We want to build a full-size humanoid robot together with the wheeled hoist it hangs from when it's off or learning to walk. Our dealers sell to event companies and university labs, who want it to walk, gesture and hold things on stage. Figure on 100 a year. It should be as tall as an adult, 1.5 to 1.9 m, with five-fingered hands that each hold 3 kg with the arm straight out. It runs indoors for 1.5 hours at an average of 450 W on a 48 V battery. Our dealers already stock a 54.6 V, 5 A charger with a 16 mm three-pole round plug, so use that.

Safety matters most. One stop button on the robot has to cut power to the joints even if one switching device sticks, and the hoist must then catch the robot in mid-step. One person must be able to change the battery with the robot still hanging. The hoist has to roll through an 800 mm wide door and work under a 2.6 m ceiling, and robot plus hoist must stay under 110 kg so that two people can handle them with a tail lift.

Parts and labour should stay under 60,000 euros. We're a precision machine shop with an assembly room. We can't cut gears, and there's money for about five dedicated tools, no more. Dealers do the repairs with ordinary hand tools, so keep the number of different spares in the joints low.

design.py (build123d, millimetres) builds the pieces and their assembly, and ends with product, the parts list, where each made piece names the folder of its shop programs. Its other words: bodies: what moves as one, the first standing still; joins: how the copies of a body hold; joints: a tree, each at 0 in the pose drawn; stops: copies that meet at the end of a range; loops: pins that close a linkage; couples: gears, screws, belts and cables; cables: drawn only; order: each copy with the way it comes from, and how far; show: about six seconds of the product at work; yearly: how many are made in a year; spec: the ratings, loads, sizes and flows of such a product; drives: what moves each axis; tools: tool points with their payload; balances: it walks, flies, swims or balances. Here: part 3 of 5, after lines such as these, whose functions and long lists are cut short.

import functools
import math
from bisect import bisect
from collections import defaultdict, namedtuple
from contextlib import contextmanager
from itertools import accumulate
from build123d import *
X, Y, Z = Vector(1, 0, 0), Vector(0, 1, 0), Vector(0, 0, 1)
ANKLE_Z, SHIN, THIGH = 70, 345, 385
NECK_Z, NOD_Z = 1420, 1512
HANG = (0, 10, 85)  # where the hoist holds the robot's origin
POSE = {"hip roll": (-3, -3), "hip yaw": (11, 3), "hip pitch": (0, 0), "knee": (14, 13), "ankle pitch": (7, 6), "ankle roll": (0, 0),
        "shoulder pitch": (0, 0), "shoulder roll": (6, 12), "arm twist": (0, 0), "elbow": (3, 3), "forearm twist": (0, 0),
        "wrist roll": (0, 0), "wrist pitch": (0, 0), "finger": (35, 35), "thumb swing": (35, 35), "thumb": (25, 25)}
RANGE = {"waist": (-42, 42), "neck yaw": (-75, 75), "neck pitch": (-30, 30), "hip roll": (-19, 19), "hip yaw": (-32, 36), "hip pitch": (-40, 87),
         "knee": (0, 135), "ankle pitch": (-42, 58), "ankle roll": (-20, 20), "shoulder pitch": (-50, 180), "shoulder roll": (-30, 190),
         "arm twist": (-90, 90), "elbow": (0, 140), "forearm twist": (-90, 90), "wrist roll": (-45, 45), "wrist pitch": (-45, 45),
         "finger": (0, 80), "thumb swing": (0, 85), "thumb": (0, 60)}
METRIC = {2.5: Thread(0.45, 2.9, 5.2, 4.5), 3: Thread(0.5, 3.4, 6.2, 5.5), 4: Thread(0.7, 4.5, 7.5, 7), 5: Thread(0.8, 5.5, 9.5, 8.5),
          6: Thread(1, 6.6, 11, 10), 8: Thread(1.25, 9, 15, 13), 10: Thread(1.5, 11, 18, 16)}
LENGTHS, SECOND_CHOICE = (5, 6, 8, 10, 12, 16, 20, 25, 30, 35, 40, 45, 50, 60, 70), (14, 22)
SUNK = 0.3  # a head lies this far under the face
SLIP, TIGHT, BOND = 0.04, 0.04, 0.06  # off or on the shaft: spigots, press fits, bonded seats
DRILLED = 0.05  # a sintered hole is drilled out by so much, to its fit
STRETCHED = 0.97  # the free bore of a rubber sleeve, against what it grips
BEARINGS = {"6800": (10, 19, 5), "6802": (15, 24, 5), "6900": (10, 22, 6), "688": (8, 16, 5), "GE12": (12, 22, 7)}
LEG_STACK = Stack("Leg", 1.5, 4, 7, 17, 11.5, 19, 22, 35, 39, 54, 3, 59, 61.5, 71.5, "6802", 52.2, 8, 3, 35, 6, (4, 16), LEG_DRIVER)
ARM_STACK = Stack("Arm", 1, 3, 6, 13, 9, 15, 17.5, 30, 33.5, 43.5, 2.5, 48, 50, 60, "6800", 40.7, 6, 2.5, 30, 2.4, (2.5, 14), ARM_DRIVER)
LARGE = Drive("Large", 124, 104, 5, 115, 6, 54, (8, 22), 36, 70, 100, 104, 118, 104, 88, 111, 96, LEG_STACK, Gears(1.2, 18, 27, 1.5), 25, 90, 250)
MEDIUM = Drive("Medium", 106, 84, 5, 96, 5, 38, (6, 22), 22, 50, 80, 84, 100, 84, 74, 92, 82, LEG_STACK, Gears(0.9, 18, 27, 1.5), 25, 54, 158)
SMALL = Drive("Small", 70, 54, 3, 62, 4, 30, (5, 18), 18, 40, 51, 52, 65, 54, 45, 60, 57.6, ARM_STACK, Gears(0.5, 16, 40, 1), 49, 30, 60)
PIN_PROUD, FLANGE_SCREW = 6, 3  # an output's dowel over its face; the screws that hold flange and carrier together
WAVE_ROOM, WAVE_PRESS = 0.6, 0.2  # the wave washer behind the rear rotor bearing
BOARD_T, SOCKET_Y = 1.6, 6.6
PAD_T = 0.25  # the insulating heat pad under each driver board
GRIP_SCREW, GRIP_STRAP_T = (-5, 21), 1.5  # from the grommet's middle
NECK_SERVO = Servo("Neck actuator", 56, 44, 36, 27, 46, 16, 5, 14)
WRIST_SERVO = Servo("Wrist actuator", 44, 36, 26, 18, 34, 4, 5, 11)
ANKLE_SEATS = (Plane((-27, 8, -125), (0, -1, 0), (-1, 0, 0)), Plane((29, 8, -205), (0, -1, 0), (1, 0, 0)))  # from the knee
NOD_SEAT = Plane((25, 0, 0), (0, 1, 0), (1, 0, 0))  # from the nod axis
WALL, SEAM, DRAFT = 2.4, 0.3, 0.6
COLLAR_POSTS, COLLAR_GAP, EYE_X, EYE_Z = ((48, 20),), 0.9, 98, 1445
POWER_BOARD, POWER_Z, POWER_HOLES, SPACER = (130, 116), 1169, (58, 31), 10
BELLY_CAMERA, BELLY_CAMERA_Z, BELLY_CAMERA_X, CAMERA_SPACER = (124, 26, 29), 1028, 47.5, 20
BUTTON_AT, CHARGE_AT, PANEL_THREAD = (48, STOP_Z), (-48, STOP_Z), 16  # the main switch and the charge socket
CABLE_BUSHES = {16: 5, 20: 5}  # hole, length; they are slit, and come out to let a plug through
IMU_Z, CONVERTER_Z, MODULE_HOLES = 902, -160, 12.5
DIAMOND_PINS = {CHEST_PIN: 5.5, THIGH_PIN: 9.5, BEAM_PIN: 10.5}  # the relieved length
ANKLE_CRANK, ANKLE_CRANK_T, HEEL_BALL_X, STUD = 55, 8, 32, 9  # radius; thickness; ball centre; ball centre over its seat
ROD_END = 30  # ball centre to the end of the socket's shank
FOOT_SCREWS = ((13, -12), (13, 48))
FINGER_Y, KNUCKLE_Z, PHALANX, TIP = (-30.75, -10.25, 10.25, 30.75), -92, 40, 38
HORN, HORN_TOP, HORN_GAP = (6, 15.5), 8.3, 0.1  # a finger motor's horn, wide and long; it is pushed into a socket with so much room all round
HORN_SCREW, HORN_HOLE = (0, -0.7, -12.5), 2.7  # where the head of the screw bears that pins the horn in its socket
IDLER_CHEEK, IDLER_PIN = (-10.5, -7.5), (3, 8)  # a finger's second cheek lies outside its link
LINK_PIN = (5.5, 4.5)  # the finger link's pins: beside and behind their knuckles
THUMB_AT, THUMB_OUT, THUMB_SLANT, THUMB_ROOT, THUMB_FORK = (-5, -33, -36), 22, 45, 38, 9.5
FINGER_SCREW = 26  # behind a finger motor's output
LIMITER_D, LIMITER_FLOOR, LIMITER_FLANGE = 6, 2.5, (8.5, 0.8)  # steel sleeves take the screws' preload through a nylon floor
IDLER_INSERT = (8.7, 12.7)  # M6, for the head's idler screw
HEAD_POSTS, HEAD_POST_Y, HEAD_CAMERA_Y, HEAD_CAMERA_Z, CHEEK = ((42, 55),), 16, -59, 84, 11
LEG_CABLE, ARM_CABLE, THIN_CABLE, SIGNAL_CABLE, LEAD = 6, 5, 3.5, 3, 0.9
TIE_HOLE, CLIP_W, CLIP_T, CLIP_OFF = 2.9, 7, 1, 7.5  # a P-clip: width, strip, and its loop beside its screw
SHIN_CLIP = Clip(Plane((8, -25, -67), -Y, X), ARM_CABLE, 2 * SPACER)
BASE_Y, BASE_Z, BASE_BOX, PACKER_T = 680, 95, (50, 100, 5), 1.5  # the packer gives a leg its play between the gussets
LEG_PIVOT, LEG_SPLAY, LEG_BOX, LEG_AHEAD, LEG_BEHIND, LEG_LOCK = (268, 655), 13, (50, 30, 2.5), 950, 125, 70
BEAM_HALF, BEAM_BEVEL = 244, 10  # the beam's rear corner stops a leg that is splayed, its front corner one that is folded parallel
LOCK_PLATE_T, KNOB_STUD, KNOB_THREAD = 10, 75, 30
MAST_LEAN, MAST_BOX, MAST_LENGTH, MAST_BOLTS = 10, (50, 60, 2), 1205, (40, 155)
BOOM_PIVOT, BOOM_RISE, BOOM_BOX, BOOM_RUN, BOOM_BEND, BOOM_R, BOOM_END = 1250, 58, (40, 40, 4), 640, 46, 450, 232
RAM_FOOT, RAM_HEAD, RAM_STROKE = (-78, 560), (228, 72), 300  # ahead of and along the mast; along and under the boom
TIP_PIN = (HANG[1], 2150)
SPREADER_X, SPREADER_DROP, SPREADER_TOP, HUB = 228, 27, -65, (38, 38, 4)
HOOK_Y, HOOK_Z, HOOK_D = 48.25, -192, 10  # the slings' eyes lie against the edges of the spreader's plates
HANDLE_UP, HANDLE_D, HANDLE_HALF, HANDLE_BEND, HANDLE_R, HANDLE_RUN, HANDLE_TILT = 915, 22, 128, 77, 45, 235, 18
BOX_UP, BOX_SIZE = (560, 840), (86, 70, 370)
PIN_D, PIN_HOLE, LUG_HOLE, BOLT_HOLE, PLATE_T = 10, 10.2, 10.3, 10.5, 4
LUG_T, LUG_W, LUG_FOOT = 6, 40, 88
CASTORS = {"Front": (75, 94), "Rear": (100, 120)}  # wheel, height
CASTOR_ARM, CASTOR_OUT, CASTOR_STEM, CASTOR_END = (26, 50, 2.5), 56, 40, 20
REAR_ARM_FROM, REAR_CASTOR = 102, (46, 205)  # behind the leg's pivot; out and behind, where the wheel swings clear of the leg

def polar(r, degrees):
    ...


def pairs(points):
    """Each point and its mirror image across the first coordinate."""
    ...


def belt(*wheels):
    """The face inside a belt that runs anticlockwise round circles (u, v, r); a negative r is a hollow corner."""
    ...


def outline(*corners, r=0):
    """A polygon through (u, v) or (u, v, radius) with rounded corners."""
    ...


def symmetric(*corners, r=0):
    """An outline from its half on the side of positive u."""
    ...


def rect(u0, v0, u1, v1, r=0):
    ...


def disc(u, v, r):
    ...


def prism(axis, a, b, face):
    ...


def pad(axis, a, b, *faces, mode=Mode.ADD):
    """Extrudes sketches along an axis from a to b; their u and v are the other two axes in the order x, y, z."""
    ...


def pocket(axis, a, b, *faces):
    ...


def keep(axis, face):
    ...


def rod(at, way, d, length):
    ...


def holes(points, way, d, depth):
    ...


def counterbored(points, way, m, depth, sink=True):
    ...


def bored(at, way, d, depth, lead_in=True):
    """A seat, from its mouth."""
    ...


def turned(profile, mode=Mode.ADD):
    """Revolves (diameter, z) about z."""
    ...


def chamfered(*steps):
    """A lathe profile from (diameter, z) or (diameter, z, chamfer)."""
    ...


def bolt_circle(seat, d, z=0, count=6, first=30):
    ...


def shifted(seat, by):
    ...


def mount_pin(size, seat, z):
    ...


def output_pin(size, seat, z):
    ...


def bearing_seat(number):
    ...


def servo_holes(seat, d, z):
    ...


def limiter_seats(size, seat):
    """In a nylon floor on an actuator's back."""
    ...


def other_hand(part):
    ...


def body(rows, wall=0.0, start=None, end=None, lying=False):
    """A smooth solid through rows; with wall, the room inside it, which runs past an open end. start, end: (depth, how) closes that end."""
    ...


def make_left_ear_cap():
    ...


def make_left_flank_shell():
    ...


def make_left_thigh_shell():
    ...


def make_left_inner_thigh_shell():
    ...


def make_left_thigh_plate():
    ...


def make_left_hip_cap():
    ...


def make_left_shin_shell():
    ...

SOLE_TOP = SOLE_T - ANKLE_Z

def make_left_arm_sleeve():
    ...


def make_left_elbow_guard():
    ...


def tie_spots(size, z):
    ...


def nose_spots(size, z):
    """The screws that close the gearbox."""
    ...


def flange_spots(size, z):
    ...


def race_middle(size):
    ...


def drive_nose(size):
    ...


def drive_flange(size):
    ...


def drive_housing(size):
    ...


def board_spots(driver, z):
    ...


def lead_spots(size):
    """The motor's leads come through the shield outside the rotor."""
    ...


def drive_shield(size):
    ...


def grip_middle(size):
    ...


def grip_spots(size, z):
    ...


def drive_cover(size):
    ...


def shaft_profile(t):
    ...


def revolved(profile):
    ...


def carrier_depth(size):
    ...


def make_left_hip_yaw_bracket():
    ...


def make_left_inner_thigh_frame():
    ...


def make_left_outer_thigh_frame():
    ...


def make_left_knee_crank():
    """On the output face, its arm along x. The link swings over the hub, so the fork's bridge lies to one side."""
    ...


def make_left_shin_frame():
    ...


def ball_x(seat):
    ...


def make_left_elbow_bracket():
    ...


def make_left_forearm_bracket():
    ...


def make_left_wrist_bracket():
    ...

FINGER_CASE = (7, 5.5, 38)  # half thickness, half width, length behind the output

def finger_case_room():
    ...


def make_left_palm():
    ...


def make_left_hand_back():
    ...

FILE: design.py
def make_finger_motor_case():
    t, w, length = FINGER_CASE
    with BuildPart() as case:
        pad("y", -w, w, outline((-t, length), (-t, -t, 6.9), (t, -t, 6.9), (t, length)))
        holes([(0, w, 0)], -Y, 4.1, 6)
        holes([(0, -w, 0)], Y, IDLER_PIN[0] + 0.1, 4.4)  # the idler's bore
        holes([(-t, 0, FINGER_SCREW)], X, 2.5, 2 * t)
        holes([(-LINK_PIN[0], -w, LINK_PIN[1])], Y, 2, 4.5)
    return case.part


def horn(grow):
    """The steel arm on a finger motor's output."""
    half = HORN[0] / 2 + grow
    return rect(-half, -HORN[1] - grow, half, half, 1)


def horn_socket():
    """Open toward +z, with the hole for the horn's screw."""
    pocket("y", FINGER_CASE[1] + 0.3, HORN_TOP + 2 * HORN_GAP, horn(HORN_GAP), rect(-HORN[0] / 2 - HORN_GAP, 0, HORN[0] / 2 + HORN_GAP, 20))
    holes([HORN_SCREW], Y, HORN_HOLE, 10.2)
    holes([HORN_SCREW], -Y, METRIC[2.5].sink, 12)


def make_finger_motor_output():
    with BuildPart() as shaft:
        pad("y", -0.4, FINGER_CASE[1] + 0.3, disc(0, 0, 2))
        pad("y", FINGER_CASE[1] + 0.3, HORN_TOP, horn(0))
        holes([HORN_SCREW], Y, 2.5, 10)
    return shaft.part


def make_finger_root():
    """About its knuckle, hanging along -z. A fork astride the motor: one cheek holds the horn (8 MPa at peak torque), the other the idler's pin."""
    with BuildPart() as root:
        pad("y", -5.5, 9.5, outline((-8, -8.5), (-7.5, 9 - PHALANX), (7.5, 9 - PHALANX), (8.5, -8.5), r=1.5))
        fillet(root.edges().filter_by(lambda e: e.length > 15.5), 2.5)
        pad("y", FINGER_CASE[1] + 0.3, 9.5, belt((0, 0, 6.5), (0, -14, 5)))
        pad("y", *IDLER_CHEEK, belt((0, 0, 4.5), (6.2, -20, 1.6), (5.8, -10, 2.4)))
        pad("y", IDLER_CHEEK[0], -2, belt((3.4, -10.5, 1.4), (6.2, -20, 1.6), (6.6, -10.5, 1.4)))  # the bridge, behind the link
        pad("y", -2, 5.5, belt((0, 12 - PHALANX, 5), (0, -PHALANX, 5.5)))
        horn_socket()
        holes([(0, IDLER_CHEEK[0], 0)], Y, IDLER_PIN[0], 4)
        holes([(0, -9, -PHALANX)], Y, 3.2 - DRILLED, 20)
    return root.part


def make_finger_tip():
    with BuildPart() as tip:
        pad("y", -5.5, 9.5, belt((0, 0, 7.5), (-5, 6 - TIP, 6)), disc(*LINK_PIN, 3))
        keep("x", outline((-5.5, 12), (-5.5, -16, 30), (-4, -TIP, 5.5), (8, -TIP, 5.5), (9.5, -16, 30), (9.5, 12)))
        pocket("y", -2.3, 5.8, outline((-12, 12), (-12, -11), (0, -7), (12, -5), (12, 12)))
        holes([(0, -9, 0)], Y, 3, 20)
        holes([(LINK_PIN[0], -5.5, LINK_PIN[1])], Y, 1.95 - DRILLED, 3.2)
    return tip.part


FINGER_LINK = math.hypot(2 * LINK_PIN[0], PHALANX)


def make_finger_link():
    with BuildPart() as link:
        pad("z", 0, 1.5, disc(0, 0, 2.6), rect(0, -2, FINGER_LINK, 2), disc(FINGER_LINK, 0, 2.6))  # its waist passes the idler's pin
        holes([(0, 0, 0), (FINGER_LINK, 0, 0)], Z, 2.2, 1.5)
    return link.part


def make_finger_link_pin():
    return revolved([(0, -4.8), (2, -4.8), (2, 0), (3.5, 0), (3.1, 0.9), (0, 1.3)])


def thumb_knuckle():
    """In the swing motor's frame, whose y points down: the frame of the thumb's own motor."""
    along = Vector(0, math.cos(math.radians(THUMB_SLANT)), -math.sin(math.radians(THUMB_SLANT)))
    return Plane(Vector(0, 0, -THUMB_OUT) + along * THUMB_ROOT, Vector(0, along.Z, -along.Y), -along)


def make_thumb_root():
    """A fork astride the swing motor: one cheek on its horn, the other on a pin in its idler's bore."""
    t, w, length = FINGER_CASE
    with BuildPart() as root:
        add(thumb_knuckle().location * prism("z", 10, length + 2.5, rect(-t - 2.5, -w - 2.5, t + 2.5, w + 2.5, 3.5)))
        pad("y", -THUMB_FORK, THUMB_FORK, belt((0, 0, w + 2), (0, -THUMB_OUT, w + 2)))
        pocket("y", -w - SEAM, w + SEAM, rect(-20, -t - 1.5, 20, 20))
        add(thumb_knuckle().location * finger_case_room(), mode=Mode.SUBTRACT)
        horn_socket()
        holes([(0, -THUMB_FORK, 0)], Y, IDLER_PIN[0], THUMB_FORK)
        add(thumb_knuckle().location * rod((0, 0, length), Z, 4, 20), mode=Mode.SUBTRACT)  # cable way
    return root.part


# ================================================================ Neck
def make_neck_fork():
    up, x = NOD_Z - NECK_Z, NOD_SEAT.origin.X
    with BuildPart() as fork:
        pad("x", -x - CHEEK, x + CHEEK, belt((0, up, 19), (-50, up - 42, -40), (-17, 1, 1), (17, 1, 1), (50, up - 42, -40)))
        pocket("y", -30, 30, rect(-x, 8, x, 200, 7))
        counterbored(servo_holes(Plane.XY, NECK_SERVO.out_circle, 8), -Z, 3, 8)
        counterbored(servo_holes(shifted(NOD_SEAT, Z * up), NECK_SERVO.out_circle, CHEEK), -X, 3, CHEEK)
        bored((-x - CHEEK, 0, up), X, bearing_seat("688"), CHEEK - 2)
        holes([(-x - CHEEK, 0, up)], X, 13, CHEEK)
        holes([(0, 0, 0)], Z, NECK_SERVO.bore, 8)  # cable way, wide enough for a plug
    return fork.part


def make_head_frame():
    x = NOD_SEAT.origin.X - NECK_SERVO.length
    with BuildPart() as frame:
        pad("x", x - 5.5, x + 14, belt((0, 0, 32), (16, 38, 3), (-27, 38, 3)))
        holes([(x, 0, 0)], X, NECK_SERVO.d + SEAM, 14)  # a cup round the actuator
        pad("z", 36, 41, rect(-30, HEAD_CAMERA_Y, 30, HEAD_POST_Y + 4, 3))
        pad("y", HEAD_POST_Y, HEAD_POST_Y + 4, symmetric((30, 36), (50, 46), (50, 64), r=4))
        pad("y", HEAD_CAMERA_Y, HEAD_CAMERA_Y + 4, rect(-30, 37, 30, HEAD_CAMERA_Z + 10, 3))
        pad("x", -2, 2, outline((HEAD_CAMERA_Y + 3, 40), (-20, 40), (HEAD_CAMERA_Y + 3, HEAD_CAMERA_Z - 8)))
        limiter_seats(NECK_SERVO, NOD_SEAT)
        add(rod((x - 5.5, 0, 0), X, NECK_SERVO.bore - 2 * SEAM, IDLER_INSERT[1]))  # the insert's boss, in the actuator's bore
        holes([(x - 5.5, 0, 0)], X, *IDLER_INSERT)
        holes([(x, HEAD_POST_Y, z) for x, z in pairs(HEAD_POSTS)] + [(x, HEAD_CAMERA_Y, HEAD_CAMERA_Z) for x in (22.5, -22.5)], Y, METRIC[3].clear, 4)
    return frame.part


# ================================================================ Hoist: tubes lie along their own z
def tube_section(w, h, wall):
    return (rect(-w / 2, -h / 2, w / 2, h / 2, 2 * wall) - rect(wall - w / 2, wall - h / 2, w / 2 - wall, h / 2 - wall, wall)).faces()[0]


def sawn_tube(box, z0, z1, start=0, end=0):
    """Its ends are bevelled: they move by tan(angle) x y along the tube."""
    pad("z", z0 - 60, z1 + 60, tube_section(*box))
    a, b = (60 * math.tan(math.radians(angle)) for angle in (start, end))
    keep("x", outline((-60, z0 - a), (60, z0 + a), (60, z1 + b), (-60, z1 - b)))


def cross_holes(points, d=PIN_HOLE):
    holes([(-60, y, z) for y, z in points], X, d, 120)


LEG_FRAME = Plane((*LEG_PIVOT, BASE_Z), Z, (*polar(1, LEG_SPLAY - 90), 0))
LOCK_HOLES = [polar(LEG_LOCK, 90 - fold) for fold in (0, LEG_SPLAY)]  # for the knob, with the leg splayed and parallel
BASE_TOP = BASE_Z + BASE_BOX[0] / 2
MAST_FRAME = Plane((0, BASE_Y, BASE_TOP), X, (0, *polar(1, 90 - MAST_LEAN)))
BOOM_FRAME = Plane(MAST_FRAME.from_local_coords((0, 0, BOOM_PIVOT)), X, (0, *polar(1, 180 - BOOM_RISE)))

SPREADER_ARM = (SPREADER_X - HUB[0] / 2 - HOOK_D / 2 - PLATE_T) / math.cos(math.radians(SPREADER_DROP))
REAR_CASTOR_OUT = math.dist((0, REAR_ARM_FROM), REAR_CASTOR)
TUBES = {"Base beam": (BASE_BOX, -BEAM_HALF, BEAM_HALF, -BEAM_BEVEL, BEAM_BEVEL),  # section, from, to, bevels
         "Base leg": (LEG_BOX, -LEG_BEHIND, LEG_AHEAD),
         "Castor arm": (CASTOR_ARM, 0, CASTOR_OUT + CASTOR_END),
         "Rear castor arm": (CASTOR_ARM, 0, round(REAR_CASTOR_OUT) + CASTOR_END),
         "Mast stub": ((MAST_BOX[0] - 5, MAST_BOX[1] - 5, 3), 0, 200, MAST_LEAN),
         "Mast": (MAST_BOX, 4, MAST_LENGTH, MAST_LEAN),
         "Spreader hub": (HUB, -112, 20),
         "Spreader arm": ((30, 30, 2), 0, SPREADER_ARM, -SPREADER_DROP, -SPREADER_DROP)}


PLUGGED = {"Leg plug": LEG_BOX, "Castor arm plug": CASTOR_ARM, "Castor arm nose": CASTOR_ARM, "Mast plug": MAST_BOX, "Hub plug": HUB}


def tube_plug(w, h, wall):
    """Its head lies on the tube's end, z = 0; its ribs are drawn as one shank."""
    rim = wall - TIGHT / 2
    with BuildPart() as plug:
        pad("z", 0, 2.5, rect(0.2 - w / 2, 0.2 - h / 2, w / 2 - 0.2, h / 2 - 0.2, 2 * wall))
        chamfer(plug.edges().group_by(Axis.Z)[-1], 1)
        pad("z", -10, 0, tube_section(w - 2 * rim, h - 2 * rim, wall / 2))
    return plug.part


def make_castor_arm_nose():
    """A plug with a round head."""
    w, h, _ = CASTOR_ARM
    with BuildPart() as nose:
        add(tube_plug(*CASTOR_ARM))
        pad("z", 0, 14, rect(0.2 - w / 2, 0.2 - h / 2, w / 2 - 0.2, h / 2 - 0.2, 5))
        keep("x", symmetric((h / 2, -10), (h / 2, 2.5, 6), (h / 4, 13, 16)))
    return nose.part


def make_base_beam():
    with BuildPart() as beam:
        sawn_tube(*TUBES["Base beam"])
    return beam.part


def make_base_gusset():
    """About the leg's pivot, x outward and y to the rear along the leg."""
    with BuildPart() as gusset:
        pad("z", 0, PLATE_T, outline((-62, -4), (16, -22), (34, 85, 14), (-42, 78), r=6))
        holes([(x, y, 0) for x, y in ((0, 0), *LOCK_HOLES)], Z, BOLT_HOLE, PLATE_T)
    return gusset.part


def make_lock_plate():
    """Under a lower gusset, and placed like it: the threads for the leg's knob"""
    with BuildPart() as plate:
        pad("z", 0, LOCK_PLATE_T, outline((-13, 42), (23, 42), (28, 80), (-13, 80), r=8))
        holes([(x, y, 0) for x, y in LOCK_HOLES], Z, PIN_D, LOCK_PLATE_T)
    return plate.part


def make_gusset_packer():
    """Between the beam and a lower gusset, and placed like it."""
    with BuildPart() as packer:
        pad("z", 0, PACKER_T, outline((-62, -4), (-24, -12), (-20, 76), (-42, 76), r=4))
    return packer.part


def make_base_leg():
    with BuildPart() as leg:
        sawn_tube(*TUBES["Base leg"])
        cross_holes([(0, 0), (0, -LEG_LOCK)], BOLT_HOLE)
    return leg.part


def make_castor_arm():
    with BuildPart() as arm:
        sawn_tube(*TUBES["Castor arm"])
        cross_holes([(0, CASTOR_OUT)], BOLT_HOLE)
    return arm.part


def make_rear_castor_arm():
    with BuildPart() as arm:
        sawn_tube(*TUBES["Rear castor arm"])
        cross_holes([(0, round(REAR_CASTOR_OUT))], BOLT_HOLE)
    return arm.part


def make_castor_stem():
    """M10, with the swivel's race; it seats on z = 0."""
    return revolved([(0, -11), (24, -11), (24, -9), (12, -9), (12, -4), (44, -4), (30, 0), (PIN_D, 0), (PIN_D, CASTOR_STEM), (0, CASTOR_STEM)])


def castor_fork(wheel, high, brake=False):
    """About its stem; it trails along +y."""
    trail, axle = wheel / 3, wheel / 2 - high
    with BuildPart() as fork:
        pad("x", -17, 17, belt((-19, -10, 3), (trail, axle, 10), (24, -10, 3)))
        if brake:
            pad("x", -17, 17, outline((20, -7), (52, -9), (76, -26), (74, -29), (51, -12), (20, -10)))
        pocket("x", -14.5, 14.5, outline((-60, -200), (-60, -9.5), (22, -9.5), (40, -14), (60, -200)))
        pad("z", -8.95, -4.05, disc(0, 0, 22))
        holes([(0, 0, 0)], -Z, 12.1, 12)
        holes([(0, 0, -8.95)], -Z, 25, 3)
        add(rod((-20, trail, axle), X, 8, 40))
    return fork.part


def castor_wheel(wheel):
    return revolved(chamfered((8.1, -14), (16, -14), (16, -7), (wheel - 22, -7), (wheel - 20, -12), (wheel, -12, 3.5), (wheel, 12, 3.5),
                              (wheel - 20, 12), (wheel - 22, 7), (16, 7), (16, 14), (8.1, 14)))


def make_mast_stub():
    with BuildPart() as stub:
        sawn_tube(*TUBES["Mast stub"])
        cross_holes([(0, z) for z in MAST_BOLTS], BOLT_HOLE)
    return stub.part


def make_mast():
    with BuildPart() as mast:
        sawn_tube(*TUBES["Mast"])
        cross_holes([(0, z) for z in MAST_BOLTS], BOLT_HOLE)
        holes([(0, 0, z) for z in BOX_UP], Y, METRIC[6].clear, 60)
        holes([(0, 0, z) for z in BOX_UP], -Y, METRIC[6].sink, 60)  # the control box's screws go in through these
    return mast.part


def make_lug():
    """About its hole; its foot lies along -x."""
    with BuildPart() as lug:
        pad("z", 0, LUG_T, belt((0, 0, LUG_W / 2), *((4 - LUG_FOOT, s * (LUG_W / 2 - 4), 4) for s in (1, -1))))
        holes([(0, 0, 0)], Z, LUG_HOLE, LUG_T)
    return lug.part


def make_ram_lug():
    """The gusset under the ram, about its hole; the mast lies toward -x, and y runs down it."""
    with BuildPart() as lug:
        pad("z", 0, PLATE_T, belt((0, 0, 17), (RAM_FOOT[0] + 22, 96, 4), (RAM_FOOT[0], 96, 4), (RAM_FOOT[0], -13, 4)))
        holes([(0, 0, 0)], Z, LUG_HOLE, PLATE_T)
    return lug.part


def bent_path(*moves):
    """From the origin along z: a length, or (angle, radius) of a bend toward -y."""
    at, heading, edges = Vector(), 90, []
    way = lambda a: Vector(0, *polar(1, a))
    for move in moves:
        if isinstance(move, tuple):
            angle, r = move
            centre = at + way(heading + 90) * r
            edges.append(Edge.make_three_point_arc(at, centre + way(heading - 90 + angle / 2) * r, centre + way(heading - 90 + angle) * r))
            heading += angle
        else:
            edges.append(Edge.make_line(at, at + way(heading) * move))
        at = edges[-1] @ 1
    return Wire(edges)


BOOM_HEEL = 22
BOOM_PATH = (BOOM_HEEL + BOOM_RUN, (BOOM_BEND, BOOM_R), BOOM_END)
HANDLE_PATH = (HANDLE_RUN, (HANDLE_BEND, HANDLE_R), 2 * HANDLE_HALF, (HANDLE_BEND, HANDLE_R), HANDLE_RUN)
HOOK_PATH = (52, (105, 24), 44, (35, 24), 22)


def make_boom():
    """From its heel."""
    with BuildPart() as boom:
        sweep(tube_section(*BOOM_BOX), bent_path(*BOOM_PATH))
        cross_holes([(0, BOOM_HEEL)], 18)
    return boom.part


def boom_bush_profile():
    half = MAST_BOX[0] / 2 - 0.3
    return chamfered((PIN_HOLE, half, 0.3), (17.9, half, 0.5), (17.9, -half, 0.5), (PIN_HOLE, -half))


def make_boom_bush():
    return revolved(boom_bush_profile())


def make_handle():
    with BuildPart() as handle:
        sweep((disc(0, 0, HANDLE_D / 2) - disc(0, 0, HANDLE_D / 2 - 2)).faces()[0], bent_path(*HANDLE_PATH))
    return handle.part


def make_handle_grip():
    return revolved(chamfered((0, -4), (31, -4, 2), (31, 172, 2), (STRETCHED * HANDLE_D, 172), (STRETCHED * HANDLE_D, 0), (0, 0)))


def make_spreader_hub():
    """About the tip pin."""
    with BuildPart() as hub:
        sawn_tube(*TUBES["Spreader hub"])
        cross_holes([(0, 0)])
    return hub.part


def make_spreader_arm():
    with BuildPart() as arm:
        sawn_tube(*TUBES["Spreader arm"])
    return arm.part


def make_spreader_plate():
    with BuildPart() as plate:
        pad("z", 0, PLATE_T, symmetric((38, -14, 8), (42, 52, 8)))
    return plate.part


def make_hook():
    with BuildPart() as hook:
        sweep(disc(0, 0, HOOK_D / 2), bent_path(*HOOK_PATH))
    return hook.part


def make_hook_cap():
    return revolved(chamfered((0, 3), (13, 3, 2), (13, -18), (STRETCHED * HOOK_D, -18), (STRETCHED * HOOK_D, 0), (0, 0)))


def star_knob(stud=0):
    """DIN 6336, M10; it bears on z = 0. With a stud, or tapped."""
    with BuildPart() as knob:
        turned([(0, 0), (20, 0), (22, 16), (0, 16)])
        pad("z", 15, 30, belt(*(w for k in range(7) for w in ((*polar(18.5, k * 360 / 7), 5.5), (*polar(25.5, (k + 0.5) * 360 / 7), -5.5)))))
        turned([(0, 27), (18, 27), (26, 30), (0, 30)], Mode.SUBTRACT)
        if stud:
            add(rod((0, 0, 0), -Z, PIN_D, stud))
        else:
            holes([(0, 0, 0)], Z, PIN_D, 27)
    return knob.part


RAM_BASE = MAST_FRAME.from_local_coords((0, *RAM_FOOT))
RAM_TOP = BOOM_FRAME.from_local_coords((0, -RAM_HEAD[1], RAM_HEAD[0]))
RAM_TUBE = 510


def make_ram_case():
    """About its lower pin."""
    with BuildPart() as case:
        pad("x", -24.7, 24.7, belt((0, 0, 15), (0, 30, 15)))
        pad("x", -42, 48, rect(-52, 24, 26, 104, 16))
        add(rod((48, -18, 66), X, 62, 104))
        turned([(0, 100), (52, 100), (52, 122), (42, 126), (42, RAM_TUBE - 22), (47, RAM_TUBE - 22), (47, RAM_TUBE), (0, RAM_TUBE)])
        holes([(0, 0, RAM_TUBE)], -Z, 28.2, RAM_TUBE - 130)
        cross_holes([(0, 0)])
    return case.part


def make_ram_rod():
    """About its upper pin."""
    with BuildPart() as ram:
        turned([(0, -390), (28, -390), (28, -48), (44, -48), (44, -22), (0, -22)])
        pad("x", -19.7, 19.7, belt((0, -14, 14), (0, 0, 14)))
        cross_holes([(0, 0)])
    return ram.part


def make_control_box():
    """Its back is y = 0, its middle between the two screws."""
    w, d, h = BOX_SIZE
    with BuildPart() as box:
        pad("z", -h / 2, h / 2, rect(-w / 2, 0, w / 2, d, 12))
        fillet(box.edges().group_by(Axis.Z)[-1], 10)
        holes([(0, 0, z - sum(BOX_UP) / 2) for z in BOX_UP], Y, 6, 12)
        holes([(-w / 2, 24, h / 2 - z) for z in (32, 52)], X, 12, 1.5)
    return box.part


def make_hand_control():
    """It hangs by its hook on a bar along x."""
    bar, half = HANDLE_D / 2, HANDLE_D / 2 + 3.5
    with BuildPart() as control:
        pad("y", -half, half, symmetric((26, -30, 12), (26, -118, 60), (11, -172, 8)))
        fillet(control.faces().filter_by(Axis.Y).edges(), 5)
        pad("y", -half - 1.5, -half, *(disc(0, z, 8) for z in (-58, -82)))
        pad("x", -9, 9, outline((-half, -2), (-half, half, half - 0.1), (half, half, half - 0.1), (half, -40), (bar, -40), (bar, -2)))
        pocket("x", -9, 9, belt((0, 0, bar), (0, -10, bar)))
    return control.part


# ---------------------------------------------------------------- Slings, about the snap hook's upper bar; they rise along z
SNAP = (7, 15, 62)  # wire, half width, length between the bars' centres
SNAP_GATE = (9, 44)
STRAP_T, STRAP_W = 3, 18
EYE_TOP = Vector(EYE_X, 0, EYE_Z) + Vector(HANG)
HOOK_SEAT = Vector(SPREADER_X, TIP_PIN[0], TIP_PIN[1] + HOOK_Z)
SLING_WAY = (HOOK_SEAT - EYE_TOP).normalized()
SNAP_FOOT = EYE_TOP + SLING_WAY * (14 - 3.5 - SNAP[0] / 2)
SLING = (HOOK_SEAT - SNAP_FOOT).length - SNAP[2]


def snap_ring():
    wire, half, length = SNAP
    path = (Plane.YZ * symmetric((half - 3, 0, 8), (half + 6, length, 9))).outer_wire()
    sweep(Plane(path @ 0, z_dir=path % 0) * disc(0, 0, wire / 2), path)


def make_snap_hook():
    """About its lower bar."""
    with BuildPart() as snap:
        snap_ring()
        pocket("x", -9, 9, rect(0, SNAP_GATE[0], 40, SNAP_GATE[1]))
    return snap.part


def make_snap_hook_gate():
    with BuildPart() as gate:
        snap_ring()
        keep("x", rect(0, SNAP_GATE[0], 40, SNAP_GATE[1]))
    return gate.part


def make_charger_plug():
    """Its cord enters at the origin, along x."""
    with BuildPart() as plug:
        add([rod((0, 0, 0), X, 11, 12), rod((12, 0, 0), X, 18, 32)])
    return plug.part


def make_mains_plug():
    """Its cord enters at the origin, along x."""
    with BuildPart() as plug:
        pad("z", -9, 9, outline((0, -5), (14, -6), (24, -16), (38, -16), (38, 16), (24, 16), (14, 6), (0, 5), r=2))
        pad("z", -3, 3, *(rect(38, y - 0.75, 54, y + 0.75) for y in (-6.35, 6.35)))
    return plug.part


def make_sling():
    """Two plies, sewn together between the eyes."""
    fork, y = 0.5 * SLING, HOOK_Y
    with BuildPart() as sling:
        pad("x", -STRAP_T, STRAP_T, outline((-STRAP_W / 2, 4), (STRAP_W / 2, 4), (STRAP_W / 2, fork - 30), (y + STRAP_W / 2, SLING - 6),
                                            (y - STRAP_W / 2, SLING - 6), (0, fork),
                                                    (STRAP_W / 2 - y, SLING - 6), (-y - STRAP_W / 2, SLING - 6), (-STRAP_W / 2, fork - 30)))
        for at, z, d in ((0, 0, SNAP[0]), (y, SLING, HOOK_D), (-y, SLING, HOOK_D)):
            pad("y", at - STRAP_W / 2, at + STRAP_W / 2, disc(0, z, d / 2 + STRAP_T))
            pocket("y", at - STRAP_W, at + STRAP_W, disc(0, z, d / 2 + 0.02))
    return sling.part


# ================================================================ Sizes of one family, and the right-hand pieces
def make_large_drive_nose():
    return drive_nose(LARGE)


def make_large_drive_flange():
    return drive_flange(LARGE)


def make_large_drive_housing():
    return drive_housing(LARGE)


def make_large_drive_shield():
    return drive_shield(LARGE)


def make_large_drive_cover():
    return drive_cover(LARGE)


def make_medium_drive_nose():
    return drive_nose(MEDIUM)


def make_medium_drive_flange():
    return drive_flange(MEDIUM)


def make_medium_drive_housing():
    return drive_housing(MEDIUM)


def make_medium_drive_shield():
    return drive_shield(MEDIUM)


def make_medium_drive_cover():
    return drive_cover(MEDIUM)


def make_small_drive_nose():
    return drive_nose(SMALL)


def make_small_drive_flange():
    return drive_flange(SMALL)


def make_small_drive_housing():
    return drive_housing(SMALL)


def make_small_drive_shield():
    return drive_shield(SMALL)


def make_small_drive_cover():
    return drive_cover(SMALL)


def make_leg_rotor_shaft():
    return revolved(shaft_profile(LEG_STACK))


def make_arm_rotor_shaft():
    return revolved(shaft_profile(ARM_STACK))


def make_right_flank_shell():
    return other_hand(make_left_flank_shell())


def make_right_thigh_shell():
    return other_hand(make_left_thigh_shell())


def make_right_thigh_plate():
    return other_hand(make_left_thigh_plate())


def make_right_hip_cap():
    return other_hand(make_left_hip_cap())


def make_right_ear_cap():
    return other_hand(make_left_ear_cap())


def make_right_inner_thigh_shell():
    return other_hand(make_left_inner_thigh_shell())


def make_right_shin_shell():
    return other_hand(make_left_shin_shell())


def make_right_arm_sleeve():
    return other_hand(make_left_arm_sleeve())


def make_right_elbow_guard():
    return other_hand(make_left_elbow_guard())


def make_right_hip_yaw_bracket():
    return other_hand(make_left_hip_yaw_bracket())


def make_right_inner_thigh_frame():
    return other_hand(make_left_inner_thigh_frame())


def make_right_outer_thigh_frame():
    return other_hand(make_left_outer_thigh_frame())


def make_right_knee_crank():
    return mirror(make_left_knee_crank(), about=Plane.XZ)


def make_right_shin_frame():
    return other_hand(make_left_shin_frame())


def make_right_elbow_bracket():
    return other_hand(make_left_elbow_bracket())


def make_right_forearm_bracket():
    return other_hand(make_left_forearm_bracket())


def make_right_wrist_bracket():
    return other_hand(make_left_wrist_bracket())


def make_right_palm():
    return other_hand(make_left_palm())


def make_right_hand_back():
    return other_hand(make_left_hand_back())


# ================================================================ The pieces
PIECES = {}
RED, GOLD, BLACK, GLOSS, WHITE, ANODISED = "#8f1a2c paint", "#cdbb95 paint", "#1b1b1e paint", "#0a0a10 plastic", "white paint", "#1d1d20 anodised"


def made(material, finish, *names):
    for name in (n for text in names for n in ([f"{hand} {text[5:]}" for hand in ("Left", "Right")] if text.startswith("Both ") else [text])):
        PIECES[name] = {"folder": name.lower().replace(" ", "_"), "material": material, "finish": finish}


def bought(text, finish, material, parts, **more):
    """parts: {piece: grams}, the parts of one unit."""
    for name, grams in parts.items():
        PIECES[name] = {"bought": text, "finish": finish, "material": material, "grams": grams, **more}


def threads(name, points, way, m, depth, male=False, pitch=1.5):
    PIECES[name].setdefault("threads", []).extend({"male": male, "d": m, "pitch": METRIC[m].pitch
                                                   if m in METRIC else pitch, "from": Vector(p), "to": Vector(p) + way * depth} for p in points)


made("PC-ABS", RED, "Chest shell")
made("PC-ABS", GOLD, "Both thigh shell")
made("PC-ABS", BLACK, "Back pack")
made("PC-ABS", "#0a0a10 paint", "Skull")
made("PA12", RED, "Back shell", "Both flank shell", "Lumbar shell", "Both shin shell", "Upper arm front shell", "Upper arm rear shell",
     "Forearm shell")
made("PA12", GOLD, "Chest plate", "Belly shell", "Pelvis cover", "Both thigh plate", "Shoulder cap", "Both arm sleeve", "Forearm band",
     "Forearm plate")
made("PA12", BLACK, "Collar", "Front shoulder ring", "Rear shoulder ring", "Both inner thigh shell", "Shoe", "Both elbow guard", "Elbow cap", "Elbow cover",
     "Both palm", "Both hand back", "Finger root", "Finger tip", "Thumb root", "Head frame", "Both hip cap")
made("PA12", "#0a0a10 paint", "Crown", "Both ear cap")
made("resin", GLOSS, "Visor")  # smoked; the camera looks through it
made("rubber NR", "black rubber", "Sole")
made("aluminium 7075-T6", ANODISED, "Pelvis plate", "Pelvis beam", "Hip roll bracket", "Both hip yaw bracket", "Both inner thigh frame",
     "Both outer thigh frame", "Both knee crank", "Both shin frame", "Ankle cross", "Foot bracket")
made("aluminium 7075-T6", ANODISED, "Shoulder bracket", "Upper arm bracket", "Both elbow bracket", "Both forearm bracket", "Forearm frame",
     "Both wrist bracket")
made("aluminium 7075-T6", "aluminium", "Ankle crank", "Foot plate")
made("aluminium 6061-T6", ANODISED, "Waist plate", "Shoulder plate", "Side frame plate", "Deck plate", "Neck fork")
made("aluminium 6061-T6", "aluminium", "Front frame plate", "Rear frame plate")
made("alloy steel 42CrMo4", "blackened steel", "Knee link", "Knee link pin", "Leg rotor shaft", "Arm rotor shaft")
made("stainless steel 304", "stainless steel", "Long push rod", "Short push rod", "Finger link", "Port strap")
made("FR4", "green", "Driver board", "Leg driver board", "Power board")
made("mild steel S235", WHITE, "Gusset packer", "Lock plate", "Castor arm", "Rear castor arm", "Boom bush", "Handle", "Spreader plate", "Hook")
made("structural steel S355", WHITE, "Base beam", "Base gusset", "Base leg", "Mast stub", "Mast", "Boom", "Lug", "Ram lug", "Spreader hub", "Spreader arm")

for size, bearing, grams in ((LARGE, "crossed roller bearing CRBH7013", (330, 850, 460, 150)),
                             (MEDIUM, "crossed roller bearing CRBH5013", (270, 570, 320, 115)),
                             (SMALL, "matched pair of crossed roller bearings CRBT405A", (60, 245, 115, 45))):
    n, t, (rollers, gears, iron, magnets) = size.name, size.stack, grams
    made("aluminium 6061-T6", ANODISED, *(f"{n} drive {p}" for p in ("nose", "housing", "shield", "cover")))
    made("aluminium 7075-T6", ANODISED, f"{n} drive flange")
    bought(f"{bearing}, {size.bore} x {size.race} x {t.back - t.race}", "steel", "steel",
           {f"{n} output bearing outer": rollers / 2, f"{n} output bearing inner": rollers / 2})
    bought(f"shim ring {size.race - t.lip:g} x {size.race - 0.2:g}, picked 0.03 over the gap behind the bearing", "steel", "steel",
           {f"{n} bearing shim": 0.3 if size is SMALL else 1.2})
    bought(f"two-stage planetary reducer {size.ratio}:1, {size.peak} N m peak, with tapped output hub", "blackened steel", "steel",
           {f"{n} ring gear": 0.45 * gears, f"{n} planet carrier": 0.52 * gears, f"{n} sun gear": 5 if size is SMALL else 11})
    bought(f"frameless brushless motor {size.stator} x {t.iron_end - t.iron}, 48 V, with thermistor", "copper", "steel", {f"{n} stator": iron})
    bought(PIECES[f"{n} stator"]["bought"], "steel", "steel", {f"{n} rotor": magnets})
    bought(f"lip seal for a shaft of {race_middle(size) - 1.6:.1f}, NBR, lathe-cut to order", "black rubber", "rubber NBR", {f"{n} output seal": 2})
    threads(f"{n} planet carrier", bolt_circle(Plane.XY, size.out_circle, -t.hub), -Z, size.out, carrier_depth(size))
    threads(f"{n} planet carrier", flange_spots(size, -t.hub), -Z, FLANGE_SCREW, carrier_depth(size))
for t in (LEG_STACK, ARM_STACK):
    bought("ring magnet 22 x 30 x 2, five pole pairs, on an aluminium hub, for the rotor's encoder", "nickel", "aluminium",
           {f"{t.family} rotor encoder magnet": 7})
    bought("diametric magnet 6 x 2.5 on a non-magnetic 2 mm stem, for the output's absolute encoder", "nickel", "stainless steel",
           {f"{t.family} output encoder magnet": 1.5})
    bought(f"wave washer for bearing {t.bearing}, free height 1.4, 25 N at {WAVE_ROOM}", "steel", "spring steel", {f"{t.family} wave washer": 0.2},
           flexible=True)
    bought(f"die-cut insulating thermal pad {t.driver.d} x {PAD_T}, glass-reinforced", "grey rubber", "silicone", {t.driver.pad: 1})
for size, text, grams in ((NECK_SERVO, "hollow-shaft cycloidal servo actuator 56 x 44, bore 16, 10:1, 48 V, 14 N m peak, with encoder and CAN driver", 310),
                          (WRIST_SERVO, "strain wave servo actuator 44 x 36, 100:1, 48 V, 11 N m peak, with encoder and CAN driver", 210)):
    bought(text, ANODISED, "aluminium", {f"{size.name} case": 0.85 * grams, f"{size.name} output": 0.15 * grams})
    threads(f"{size.name} case", servo_holes(Plane.XY, size.rear_circle, -size.length), Z, 3, 8)
    threads(f"{size.name} output", servo_holes(Plane.XY, size.out_circle, 0), -Z, 3, 8)
bought("full-complement ball bearing 6900 MAX, 10 x 22 x 6, sealed", "steel", "steel", {"Bearing 6900 outer": 6, "Bearing 6900 inner": 4})
bought("spherical plain bearing GE12 UK, 12 x 22 x 10, PTFE-lined", "steel", "steel", {"Knee bearing outer": 8, "Knee bearing inner": 9})
for hole in CABLE_BUSHES:
    bought(f"slit and ribbed nylon cable bush for a hole of {hole}", "black plastic", "PA6", {f"Cable bush {hole}": 0.4})
for d in (LEG_CABLE, ARM_CABLE):
    bought(f"cushioned P-clip for a cable of {d}, M3", "black plastic", "stainless steel", {f"Cable clip {d}": 1})
bought("slit two-hole cable grommet 28 x 11 x 6, for cables of 5 to 6", "black rubber", "rubber EPDM", {"Port grommet": 2})
bought("ribbed insulating bush 4.1 x 4.8 x 3.5", "white plastic", "PA6", {"Lead bush": 0.02})
bought("worm gear finger servo actuator 14 x 11 x 45, 12 V, 0.9 N m peak, with encoder, tapped steel horn and idler bore", "#2a2a2e plastic", "steel",
       {"Finger motor case": 23, "Finger motor output": 2})
threads("Finger motor case", [(-FINGER_CASE[0], 0, FINGER_SCREW)], X, 2.5, 2 * FINGER_CASE[0])
threads("Finger motor output", [(0, HORN_TOP, HORN_SCREW[2])], -Y, 2.5, 2.5)
for d, length in DIAMOND_PINS:
    bought(f"hardened and ground diamond locating pin {d} x {length}, shank s6", "steel", "steel", {f"Diamond pin {d}x{length}": round(d * d * length / 200, 1)})
bought("round-head grooved pin 2 x 5, ISO 8746", "zinc steel", "steel", {"Finger link pin": 0.2})
bought("steel-backed bronze and PTFE bush 12 x 14 x 10", "bronze", "bronze", {"Knee link bush": 3})
bought("flanged button head screw M5 x 10, ISO 7380-2, with thread lock", "blackened steel", "steel", {"Link pin screw": 2.5})
threads("Link pin screw", [(0, 0, 0)], -Z, 5, 10, True)
bought("rod end with ball stud M8, 50 degrees of swivel, with thread lock", "zinc steel", "steel", {"Ball socket": 24, "Ball stud": 16})
threads("Ball socket", [(ROD_END, 0, 0)], -X, 8, 14)
threads("Ball stud", [(0, 0, -STUD)], -Z, 8, 8, True)
bought("precision shoulder screw 10 x 8, thread M8 x 11, with thread lock", "blackened steel", "steel", {"Ankle pin": 19})
threads("Ankle pin", [(0, 0, -8)], -Z, 8, 11, True)
bought("shoulder screw 12 x 40, M10, ISO 7379", "blackened steel", "steel", {"Knee pin": 60})
threads("Knee pin", [(0, 0, -40)], -Z, 10, 16, True)
bought("shoulder screw 8 x 10, M6, ISO 7379, with nylon patch", "blackened steel", "steel", {"Idler screw": 11})
threads("Idler screw", [(0, 0, -10)], -Z, 6, 11, True)
bought("knurled brass heat-set insert M6 x 12.7", "brass", "brass", {"Idler insert": 3})
threads("Idler insert", [(0, 0, 0)], Z, 6, IDLER_INSERT[1])
bought("flanged and knurled steel compression limiter for M3, 6 x 2.5", "zinc steel", "steel", {"Compression limiter": 0.7})
bought("aluminium-housed wirewound braking resistor 1.5 ohm 100 W, 1 kJ in a pulse, with thermal fuse", "aluminium", "aluminium", {"Braking resistor": 115})
bought("lithium-ion battery 48 V 15 Ah, in a hard case, with protection, thermistor, switch input and charge port", "#22304a plastic", "ABS",
       {"Battery": 4700})
bought("blind-mate battery socket, 2 poles of 60 A and 4 of 7 A", "black plastic", "PA6-GF30", {"Battery socket": 35})
bought("embedded computer 12 V 40 W, with five CAN ports, radio and heat sink", "aluminium", "aluminium", {"Computer": 900})
bought("depth camera 124 x 26 x 29, USB 5 V", GLOSS, "aluminium", {"Belly camera": 115})
threads("Belly camera", [(s * BELLY_CAMERA_X, 0, 0) for s in (1, -1)], -Y, 4, 7)
bought("depth camera 90 x 25 x 25, USB 5 V", "aluminium", "aluminium", {"Head camera": 72})
threads("Head camera", [(s * 22.5, 0, 0) for s in (1, -1)], -Y, 3, 7)
bought("spacer 8 x 4.3 x 20", "aluminium", "aluminium", {"Camera spacer": 2})
bought("spacer 6 x 3.2 x 10", "aluminium", "aluminium", {"Board spacer": 0.6})
bought("spacer 6 x 3.2 x 20", "aluminium", "aluminium", {"Clip spacer": 1.1})
bought("fan 60 x 10, 12 V 2 W", "black plastic", "PBT-GF30", {"Fan": 28})
bought("emergency stop button 22 mm, two opening contacts", "#d01818 plastic", "PA6", {"Stop button": 42, "Stop button nut": 3})
threads("Stop button", [(0, 0, 0)], -Z, 22, 12, True)
threads("Stop button nut", [(0, 0, 0)], Z, 22, 6)
bought("latching push button 16 mm", "stainless steel", "stainless steel", {"Power button": 14})
bought("circular connector GX16, 3 poles, 7 A: panel socket and plug", "nickel", "zinc", {"Charge socket": 9, "Charge plug": 14})
bought("panel nut M16 x 1", "nickel", "brass", {"Panel nut": 2})
for n in ("Power button", "Charge socket"):
    threads(n, [(0, 0, 0)], -Z, PANEL_THREAD, 10, True, 1)
threads("Panel nut", [(0, 0, 0)], Z, PANEL_THREAD, 3, pitch=1)
bought("inertial measurement unit, 5 V, CAN", "#d86a18 paint", "aluminium", {"Inertial unit": 14})
bought("DC/DC converter 48 V to 12 V 3 A, potted", "black plastic", "aluminium", {"Hand converter": 22})
bought("lifting eye M10 with long collar, 2.3 kN, with thread lock", "stainless steel", "stainless steel", {"Lifting eye": 120})
threads("Lifting eye", [(0, 0, 0)], -Z, 10, 10, True)
bought("two-leg shock-absorbing sling of elastic webbing 18 mm, 10 N/mm over 160 mm, with sewn-in snap hook 7 x 70, 3 kN", "black fabric", "fabric",
       {"Sling": 55})
bought(PIECES["Sling"]["bought"], "#23252a paint", "steel", {"Snap hook": 42, "Snap hook gate": 10})
for (n, (wheel, _)), grams, brake in zip(CASTORS.items(), (330, 560), ("", " and total brake")):
    text = f"swivel castor {wheel} with M10 stem{brake}"
    bought(text, "zinc steel", "steel", {f"{n} castor stem": 70, f"{n} castor fork": 0.6 * grams - 70})
    bought(text, "#3a3d42 plastic", "PA6", {f"{n} castor wheel": 0.4 * grams})
    threads(f"{n} castor stem", [(0, 0, CASTOR_STEM)], -Z, 10, 20, True)
bought(f"star knob M10 x {KNOB_STUD}, DIN 6336, stud of class 8.8", "black plastic", "steel", {"Star knob screw": 77})
threads("Star knob screw", [(0, 0, KNOB_THREAD - KNOB_STUD)], -Z, 10, KNOB_THREAD, True)
bought("star knob M10, DIN 6336, with a nylon locking insert", "black plastic", "PA6", {"Star knob nut": 35})
threads("Star knob nut", [(0, 0, 0)], Z, 10, 27)
bought("linear actuator for hoists 24 V 12 kN, 300 stroke, self-locking to 18 kN, with safety nut and limit switches", "#dcdcd8 plastic", "aluminium",
       {"Ram case": 2900})
bought(PIECES["Ram case"]["bought"], "#c8c8c8 paint", "steel", {"Ram rod": 800})
bought("hoist control box with 24 V 2.9 Ah battery, charger, fuse and stop button", "#c4c4c0 plastic", "ABS", {"Control box": 3100})
threads("Control box", [(0, 0, z - sum(BOX_UP) / 2) for z in BOX_UP], Y, 6, 12)
bought("hand control for the hoist, two buttons, with hook", "#b4b6b8 plastic", "ABS", {"Hand control": 130})
bought("circular plug GX16, 3 poles, for the robot's 54.6 V charger", "black plastic", "zinc", {"Charger plug": 16})
bought("foam handle grip 22 x 175", "black rubber", "rubber", {"Handle grip": 35})
bought("moulded two-pin mains plug of the hoist's double-insulated charger", "white plastic", "PVC", {"Mains plug": 20})
for n, (w, h, _) in PLUGGED.items():
    bought(f"ribbed end plug for box tube {w} x {h}", "black plastic" if n == "Mast plug" else "white plastic", "HDPE", {n: 6})
bought("rubber end cap 10", "black rubber", "rubber", {"Hook cap": 2})


# ================================================================ Putting it together
PLACES, BODIES = defaultdict(list), defaultdict(list)
JOINS, JOINTS, STOPS, LOOPS, COUPLES, DRIVES, TOOLS, CABLES, ORDER = ([] for _ in range(9))
STEPS, PORTS, THUMBS = [ORDER], {}, {}


class Link:
    """A frame on a body. On the right side (side = -1) the left side's points and directions are mirrored."""

    def __init__(self, body, place=Location(), side=1):
        self.body, self.place, self.side = body, place, side

    def flip(self, v):
        v = Vector(v)
        return Vector(self.side * v.X, v.Y, v.Z)

    def point(self, p):
        return (self.place * Pos(self.flip(p))).position

    def way(self, v):
        return (self.point(v) - self.place.position).normalized()

    def moved(self, p, side=None):
        return Link(self.body, self.place * Pos(self.flip(p)), side or self.side)

    def at(self, plane):
        return Link(self.body, self.place * Plane(*map(self.flip, (plane.origin, plane.x_dir, plane.z_dir))).location)

    def along(self, p, way):
        return self.at(Plane(Vector(p), z_dir=Vector(way)))

    def copy(self, piece):
        PLACES[piece].append(self.place)
        BODIES[self.body].append(f"{piece}-{len(PLACES[piece])}")
        return BODIES[self.body][-1]

    def put(self, piece, way=None, travel=None, join=None, to=None):
        name = self.copy(piece)
        step([name], way and self.way(way), travel)
        if join:
            JOINS.append([name, to, join])
        return name

    def hinge(self, name, at, axis, pose=0, span=None, **more):
        """The body that turns here, in the same coordinates."""
        at, axis = self.flip(at), self.flip(axis) * self.side
        JOINTS.append({"name": name, "type": "hinge", "on": self.body, "moves": name, "at": self.point(self.flip(at)),
                       "axis": self.way(self.flip(axis)), **more})
        if span:
            JOINTS[-1]["range"] = [a - pose for a in span]
        return Link(name, self.place * Pos(at) * Location((0, 0, 0), axis, pose) * Pos(-at), self.side)

    def axis(self, name, at, axis):
        return self.hinge(f"{self.hand.lower()} {name}" if name in POSE else name, at, axis, self.pose(name), RANGE[name])

    def pose(self, name):
        return POSE.get(name, (0, 0))[self.side < 0]

    @property
    def hand(self):
        return "Left" if self.side > 0 else "Right"

    def screws(self, m, length, points, way, travel=None, lock="thread lock"):
        """Cap screws whose heads bear at points and look along way; m = 2.9 is a thread-forming screw."""
        name = f"Tapping screw 2.9x{length}" if m == 2.9 else f"Cap screw M{m}x{length}" + (f", {lock}" if lock else "")
        PIECES.setdefault(name, {"bought": f"TAPPING 2.9x{length}" if m == 2.9 else f"ISO4762 M{m}x{length}", "finish": "blackened steel"})
        step([self.along(p, way).copy(name) for p in points], self.way(way), travel or length + 8)

    def button_screws(self, m, length, points, way, travel=None):
        step([self.standard(f"Button screw M{m}x{length}, thread lock", f"ISO7380 M{m}x{length}", p, way) for p in points], self.way(way), travel or length + 8)

    def clip(self, clip):
        seat = self.at(clip.seat)
        if clip.spacer:
            seat.put("Board spacer" if clip.spacer == SPACER else "Clip spacer", Z, 8)
        seat.moved((0, 0, clip.spacer)).put(f"Cable clip {clip.cable}", Z, 10)
        seat.screws(3, stock_length(clip.spacer + CLIP_T + 4.5), [(0, 0, clip.spacer + CLIP_T)], Z)

    def bush(self, hole, p, way, plate):
        self.along(p, way).put(f"Cable bush {hole}", Z, 15, "press", plate)

    def dowels(self, size, points, way, into):
        """Their outer ends lie at points and look along way. The second of a pair is a diamond pin, with its lands across the line between them."""
        (d, length), (first, *second) = size, map(Vector, points)
        names = [self.standard(f"Dowel {d:g}x{length}", f"ISO2338 {d:g}x{length}", first, -Vector(way)),
                 *(self.at(Plane(p, p - first, -Vector(way))).copy(f"Diamond pin {d:g}x{length}") for p in second)]
        step(names, self.way(way), length + 5)
        JOINS.extend([name, into, "press"] for name in names)

    def standard(self, name, text, p, way):
        PIECES.setdefault(name, {"bought": text})
        return self.along(p, way).copy(name)


def step(names, way=None, travel=None, **more):
    STEPS[-1].append({"put": names, **({"from": way, "travel": travel or 120} if way else {}), **more})


@contextmanager
def aside(name, link, way, travel=None):
    """What is put inside is built as a group, which then comes in along way."""
    STEPS.append([])
    yield
    ORDER.append({"group": name, "steps": STEPS.pop()})
    step([f"@{name}"], way and link.way(way), travel)


def stock_length(least):
    return next(length for length in LENGTHS if length >= least)


def fit_bearing(number, outer, inner, p, way, come):
    names = [link.standard(f"Bearing {number} {part}", f"BEARING {number}", p, way) for link, part in ((outer, "outer"), (inner, "inner"))]
    step(names, outer.way(come), 40)
    return names

def fit_drive(size, joint, case, output, seat, out_seat=None, travel=80):
    """Builds a drive aside and screws it into its mount. case and output are the links that carry the housing and the flange."""
    n, t, family = size.name, size.stack, size.stack.family
    fixed, moving = case.at(seat), output.at(out_seat or seat)
    PORTS[joint] = size, fixed, case.side
    spins = fixed.hinge(f"{joint} rotor", (0, 0, 0), Z)
    width = BEARINGS[t.bearing][2]
    with aside(f"{joint} drive", fixed, -Z, travel):
        nose = fixed.put(f"{n} drive nose")
        race = [fixed.copy(f"{n} output bearing outer"), moving.copy(f"{n} output bearing inner")]
        step(race, fixed.way(-Z), 30)
        fixed.put(f"{n} bearing shim", -Z, 20)
        fixed.put(f"{n} output seal", Z, 20, "press", nose)
        flange = moving.put(f"{n} drive flange", Z, 30, "press", race[1])
        gear, carrier, sun = fixed.copy(f"{n} ring gear"), moving.copy(f"{n} planet carrier"), spins.copy(f"{n} sun gear")
        step([gear, carrier, sun], fixed.way(-Z), 30)
        moving.dowels(size.pin, [output_pin(size, Plane.XY, PIN_PROUD)], Z, flange)
        moving.screws(FLANGE_SCREW, stock_length(t.hub + 1.5), flange_spots(size, -FLANGE_SCREW - SUNK), Z)
        fixed.dowels(t.pin, [mount_pin(size, Plane.XY, t.pin[1] - t.ring)], Z, nose)
        housing = fixed.put(f"{n} drive housing", -Z, 60)
        fixed.screws(t.tie, stock_length(t.ring - t.shoulder + 1), nose_spots(size, -t.shoulder - t.tie - SUNK), Z)
        coils = fixed.put(f"{n} stator", -Z, 50, "glue", housing)
        front = fit_bearing(t.bearing, fixed, spins, (0, 0, -t.gear), -Z, -Z)
        shaft = spins.put(f"{family} rotor shaft", -Z, 50, "press", sun)
        magnets = spins.put(f"{n} rotor", -Z, 50, "glue", shaft)
        rear = fit_bearing(t.bearing, fixed, spins, (0, 0, -t.rear - width), Z, -Z)
        fixed.put(f"{family} wave washer", -Z, 10)
        shield = fixed.put(f"{n} drive shield", -Z, 30)
        for spot in lead_spots(size):
            fixed.moved(spot).put("Lead bush", -Z, 10, "press", shield)
        spins.put(f"{family} rotor encoder magnet", -Z, 20, "glue", shaft)
        moving.put(f"{family} output encoder magnet", -Z, 60, "glue", carrier)
        fixed.at(Plane((0, 0, -t.shield), X, -Z)).put(t.driver.pad, Z, 20)
        fixed.at(Plane((0, 0, -t.shield - PAD_T), X, -Z)).put(t.driver.name, Z, 20)
        fixed.screws(2.5, 5, board_spots(t.driver, -t.shield - PAD_T - BOARD_T), -Z)
        fixed.put(f"{n} drive cover", -Z, 30)
        fixed.screws(t.tie, t.tie_length, tie_spots(size, t.tie - t.end), -Z)
        if t is LEG_STACK:  # both cables are clamped behind their plugs
            grip = fixed.at(Plane((grip_middle(size), 0, -t.shield), X, -Z))
            grip.put("Port grommet", Z, 20)
            grip.moved((0, 0, t.end - t.shield)).put("Port strap", Z, 10)
            fixed.button_screws(3, 10, grip_spots(size, -t.end - GRIP_STRAP_T), -Z)
    fixed.screws(size.mount, stock_length(t.ring - t.face - SUNK + 0.7 * size.mount),
                 bolt_circle(Plane.XY, size.mount_circle, -t.face - size.mount - SUNK), Z)
    # Seats that are drawn at a ring's own size are k5 or K6, with the ring between two shoulders; listed as pressed
    JOINS.extend([a, b, "press"] for a, b in ((race[0], nose), (carrier, race[1]), (front[0], gear), (front[1], shaft), (rear[1], shaft)))
    COUPLES.append({"follows": spins.body, "drive": joint, "ratio": size.ratio, "between": [sun, carrier], "unit": True})
    return [coils, magnets]


def bolt_output(size, link, seat, thickness, sink=True):
    """With the longest screws that end in the carrier's hub."""
    grip = thickness - (size.out + SUNK) * sink
    length = max(n for n in LENGTHS + SECOND_CHOICE if n <= grip + size.stack.back - 0.5)
    link.screws(size.out, length, bolt_circle(seat, size.out_circle, grip), seat.z_dir)


def fit_servo(size, case, output, seat, thickness):
    """Screws a bought actuator by its back to a wall of that thickness."""
    parts = [case.at(seat).copy(f"{size.name} case"), output.at(seat).copy(f"{size.name} output")]
    step(parts, case.way(seat.z_dir), 60)
    case.screws(3, stock_length(thickness + 0.7), servo_holes(seat, size.rear_circle, 3 + SUNK - size.length - thickness), -seat.z_dir)
    return parts


def fit_servo_in_nylon(size, case, output, seat, cup):
    """Its screws clamp four steel sleeves to its back. These hold 17 N m or more by friction, and bear on the nylon with 11 MPa at peak torque."""
    sleeves = [case.along(p, -seat.z_dir).copy("Compression limiter") for p in servo_holes(seat, size.rear_circle, -size.length)]
    step(sleeves, case.way(-seat.z_dir), 12)
    JOINS.extend([name, cup, "press"] for name in sleeves)
    step(parts := [case.at(seat).copy(f"{size.name} case"), output.at(seat).copy(f"{size.name} output")], case.way(seat.z_dir), 60)
    case.button_screws(3, 10, servo_holes(seat, size.rear_circle, -size.length - LIMITER_FLOOR - LIMITER_FLANGE[1]), -seat.z_dir)
    return parts


def bolt_servo(size, link, seat, thickness, sink=True, **more):
    grip = thickness - (3 + SUNK) * sink
    link.screws(3, stock_length(grip + 4), servo_holes(seat, size.out_circle, grip), seat.z_dir, **more)


def fit_module(link, piece, face, length):
    link.at(face).put(piece, Z, 30)
    link.at(face).screws(3, length, [(s * MODULE_HOLES, 0, 3) for s in (1, -1)], Z)


def driven(link, by, size, speed, **more):
    DRIVES.append({"joint": link.body, "by": by, "rated": size.rated, "peak": size.peak, "speed": speed, "brake": False, **more})


def loop(a, b, p, axis=None):
    LOOPS.append({"between": [a.body, b.body], "at": b.point(p), **({"axis": b.way(axis)} if axis else {"type": "ball"})})


# ---------------------------------------------------------------- Leg
def fit_push_rod(piece, seat, crank, foot):
    s = seat.z_dir.X
    top, heel = Vector(s * ball_x(seat), seat.origin.Y + ANKLE_CRANK, seat.origin.Z), Vector(s * HEEL_BALL_X, ANKLE_CRANK, 0)
    name, a, b = f"{crank.hand.lower()} {piece.lower()}", crank.point(top), foot.point(heel)
    down, out = (b - a).normalized(), crank.way(X * s)
    out = (out - down * out.dot(down)).normalized()
    JOINTS.append({"name": name, "type": "ball", "on": crank.body, "moves": name, "at": a, "axis": down})
    ends = [Link(name, Plane(p, way, out).location) for p, way in ((a, down), (b, -down))]
    with aside(name, crank, X * s, 40):
        Link(name).along((a + b) / 2, down).put(piece)
        for end, link, p in zip(ends, (crank, foot), (top, heel)):
            step([end.standard("Thin nut M8", "ISO4035 M8", (ROD_END, 0, 0), X)], end.way(-X), 30)
            step([end.copy("Ball socket"), link.along(p, X * s).copy("Ball stud")], end.way(-X), 30)
    loop(ends[0], foot, heel)


def build_shin(shin):
    cross = shin.axis("ankle pitch", (0, 0, -SHIN), -X).moved((0, 0, -SHIN))
    foot = cross.axis("ankle roll", (0, 0, 0), Y)
    frame, cranks, motors = shin.put(f"{shin.hand} shin frame"), [], []
    shin.clip(SHIN_CLIP)
    for seat, name in zip(ANKLE_SEATS, ("upper", "lower")):
        cranks.append(shin.hinge(f"{shin.hand.lower()} {name} ankle crank", seat.origin, -X, shin.pose("ankle pitch")))
        arm = Plane(seat.origin, Y, seat.z_dir)
        motors.append(fit_drive(SMALL, cranks[-1].body, shin, cranks[-1], seat, arm))
        cranks[-1].at(arm).put("Ankle crank", Z, 30)
        bolt_output(SMALL, cranks[-1], arm, ANKLE_CRANK_T)
    both, roll = (SMALL._replace(rated=round(k * SMALL.rated), peak=round(k * SMALL.peak)) for k in (2, 2 * HEEL_BALL_X / ANKLE_CRANK))
    # Both motors work both axes through their cranks and rods; each is listed with one axis, at the torque of the pair
    driven(cross, motors[0], both, 300, **{"with": foot.body})
    driven(foot, motors[1], roll, 300, **{"with": cross.body})
    with aside(foot.body, cross, -Z, 70):
        bracket = foot.put("Foot bracket")
        plate = foot.moved((0, 0, SOLE_TOP)).put("Foot plate", -Z, 20)
        foot.screws(5, 12, [(x, y, SOLE_TOP) for x, y in pairs(FOOT_SCREWS)], -Z)
        block = cross.put("Ankle cross", Z, 40)
        for s in (1, -1):
            race = fit_bearing("6900", foot, cross, (0, s * 25, 0), Y * s, Y * s)
            cross.along((0, s * 31, 0), Y * s).put("Ankle pin", Z, 60)
            JOINS.append([race[0], bracket, "press"])
        shoe = foot.put("Shoe", Z, 90)
        sole = foot.moved((0, 0, -ANKLE_Z)).put("Sole", -Z, 20, "glue", plate)
        JOINS.append([shoe, sole, "glue"])
    for s in (1, -1):
        race = fit_bearing("6900", shin.moved((0, 0, -SHIN)), cross, (s * 17, 0, 0), X * s, X * s)
        cross.along((s * 23, 0, 0), X * s).put("Ankle pin", Z, 40)
        JOINS.append([race[0], frame, "press"])
    for piece, seat, crank in zip(("Long push rod", "Short push rod"), ANKLE_SEATS, cranks):
        fit_push_rod(piece, seat, crank, foot)
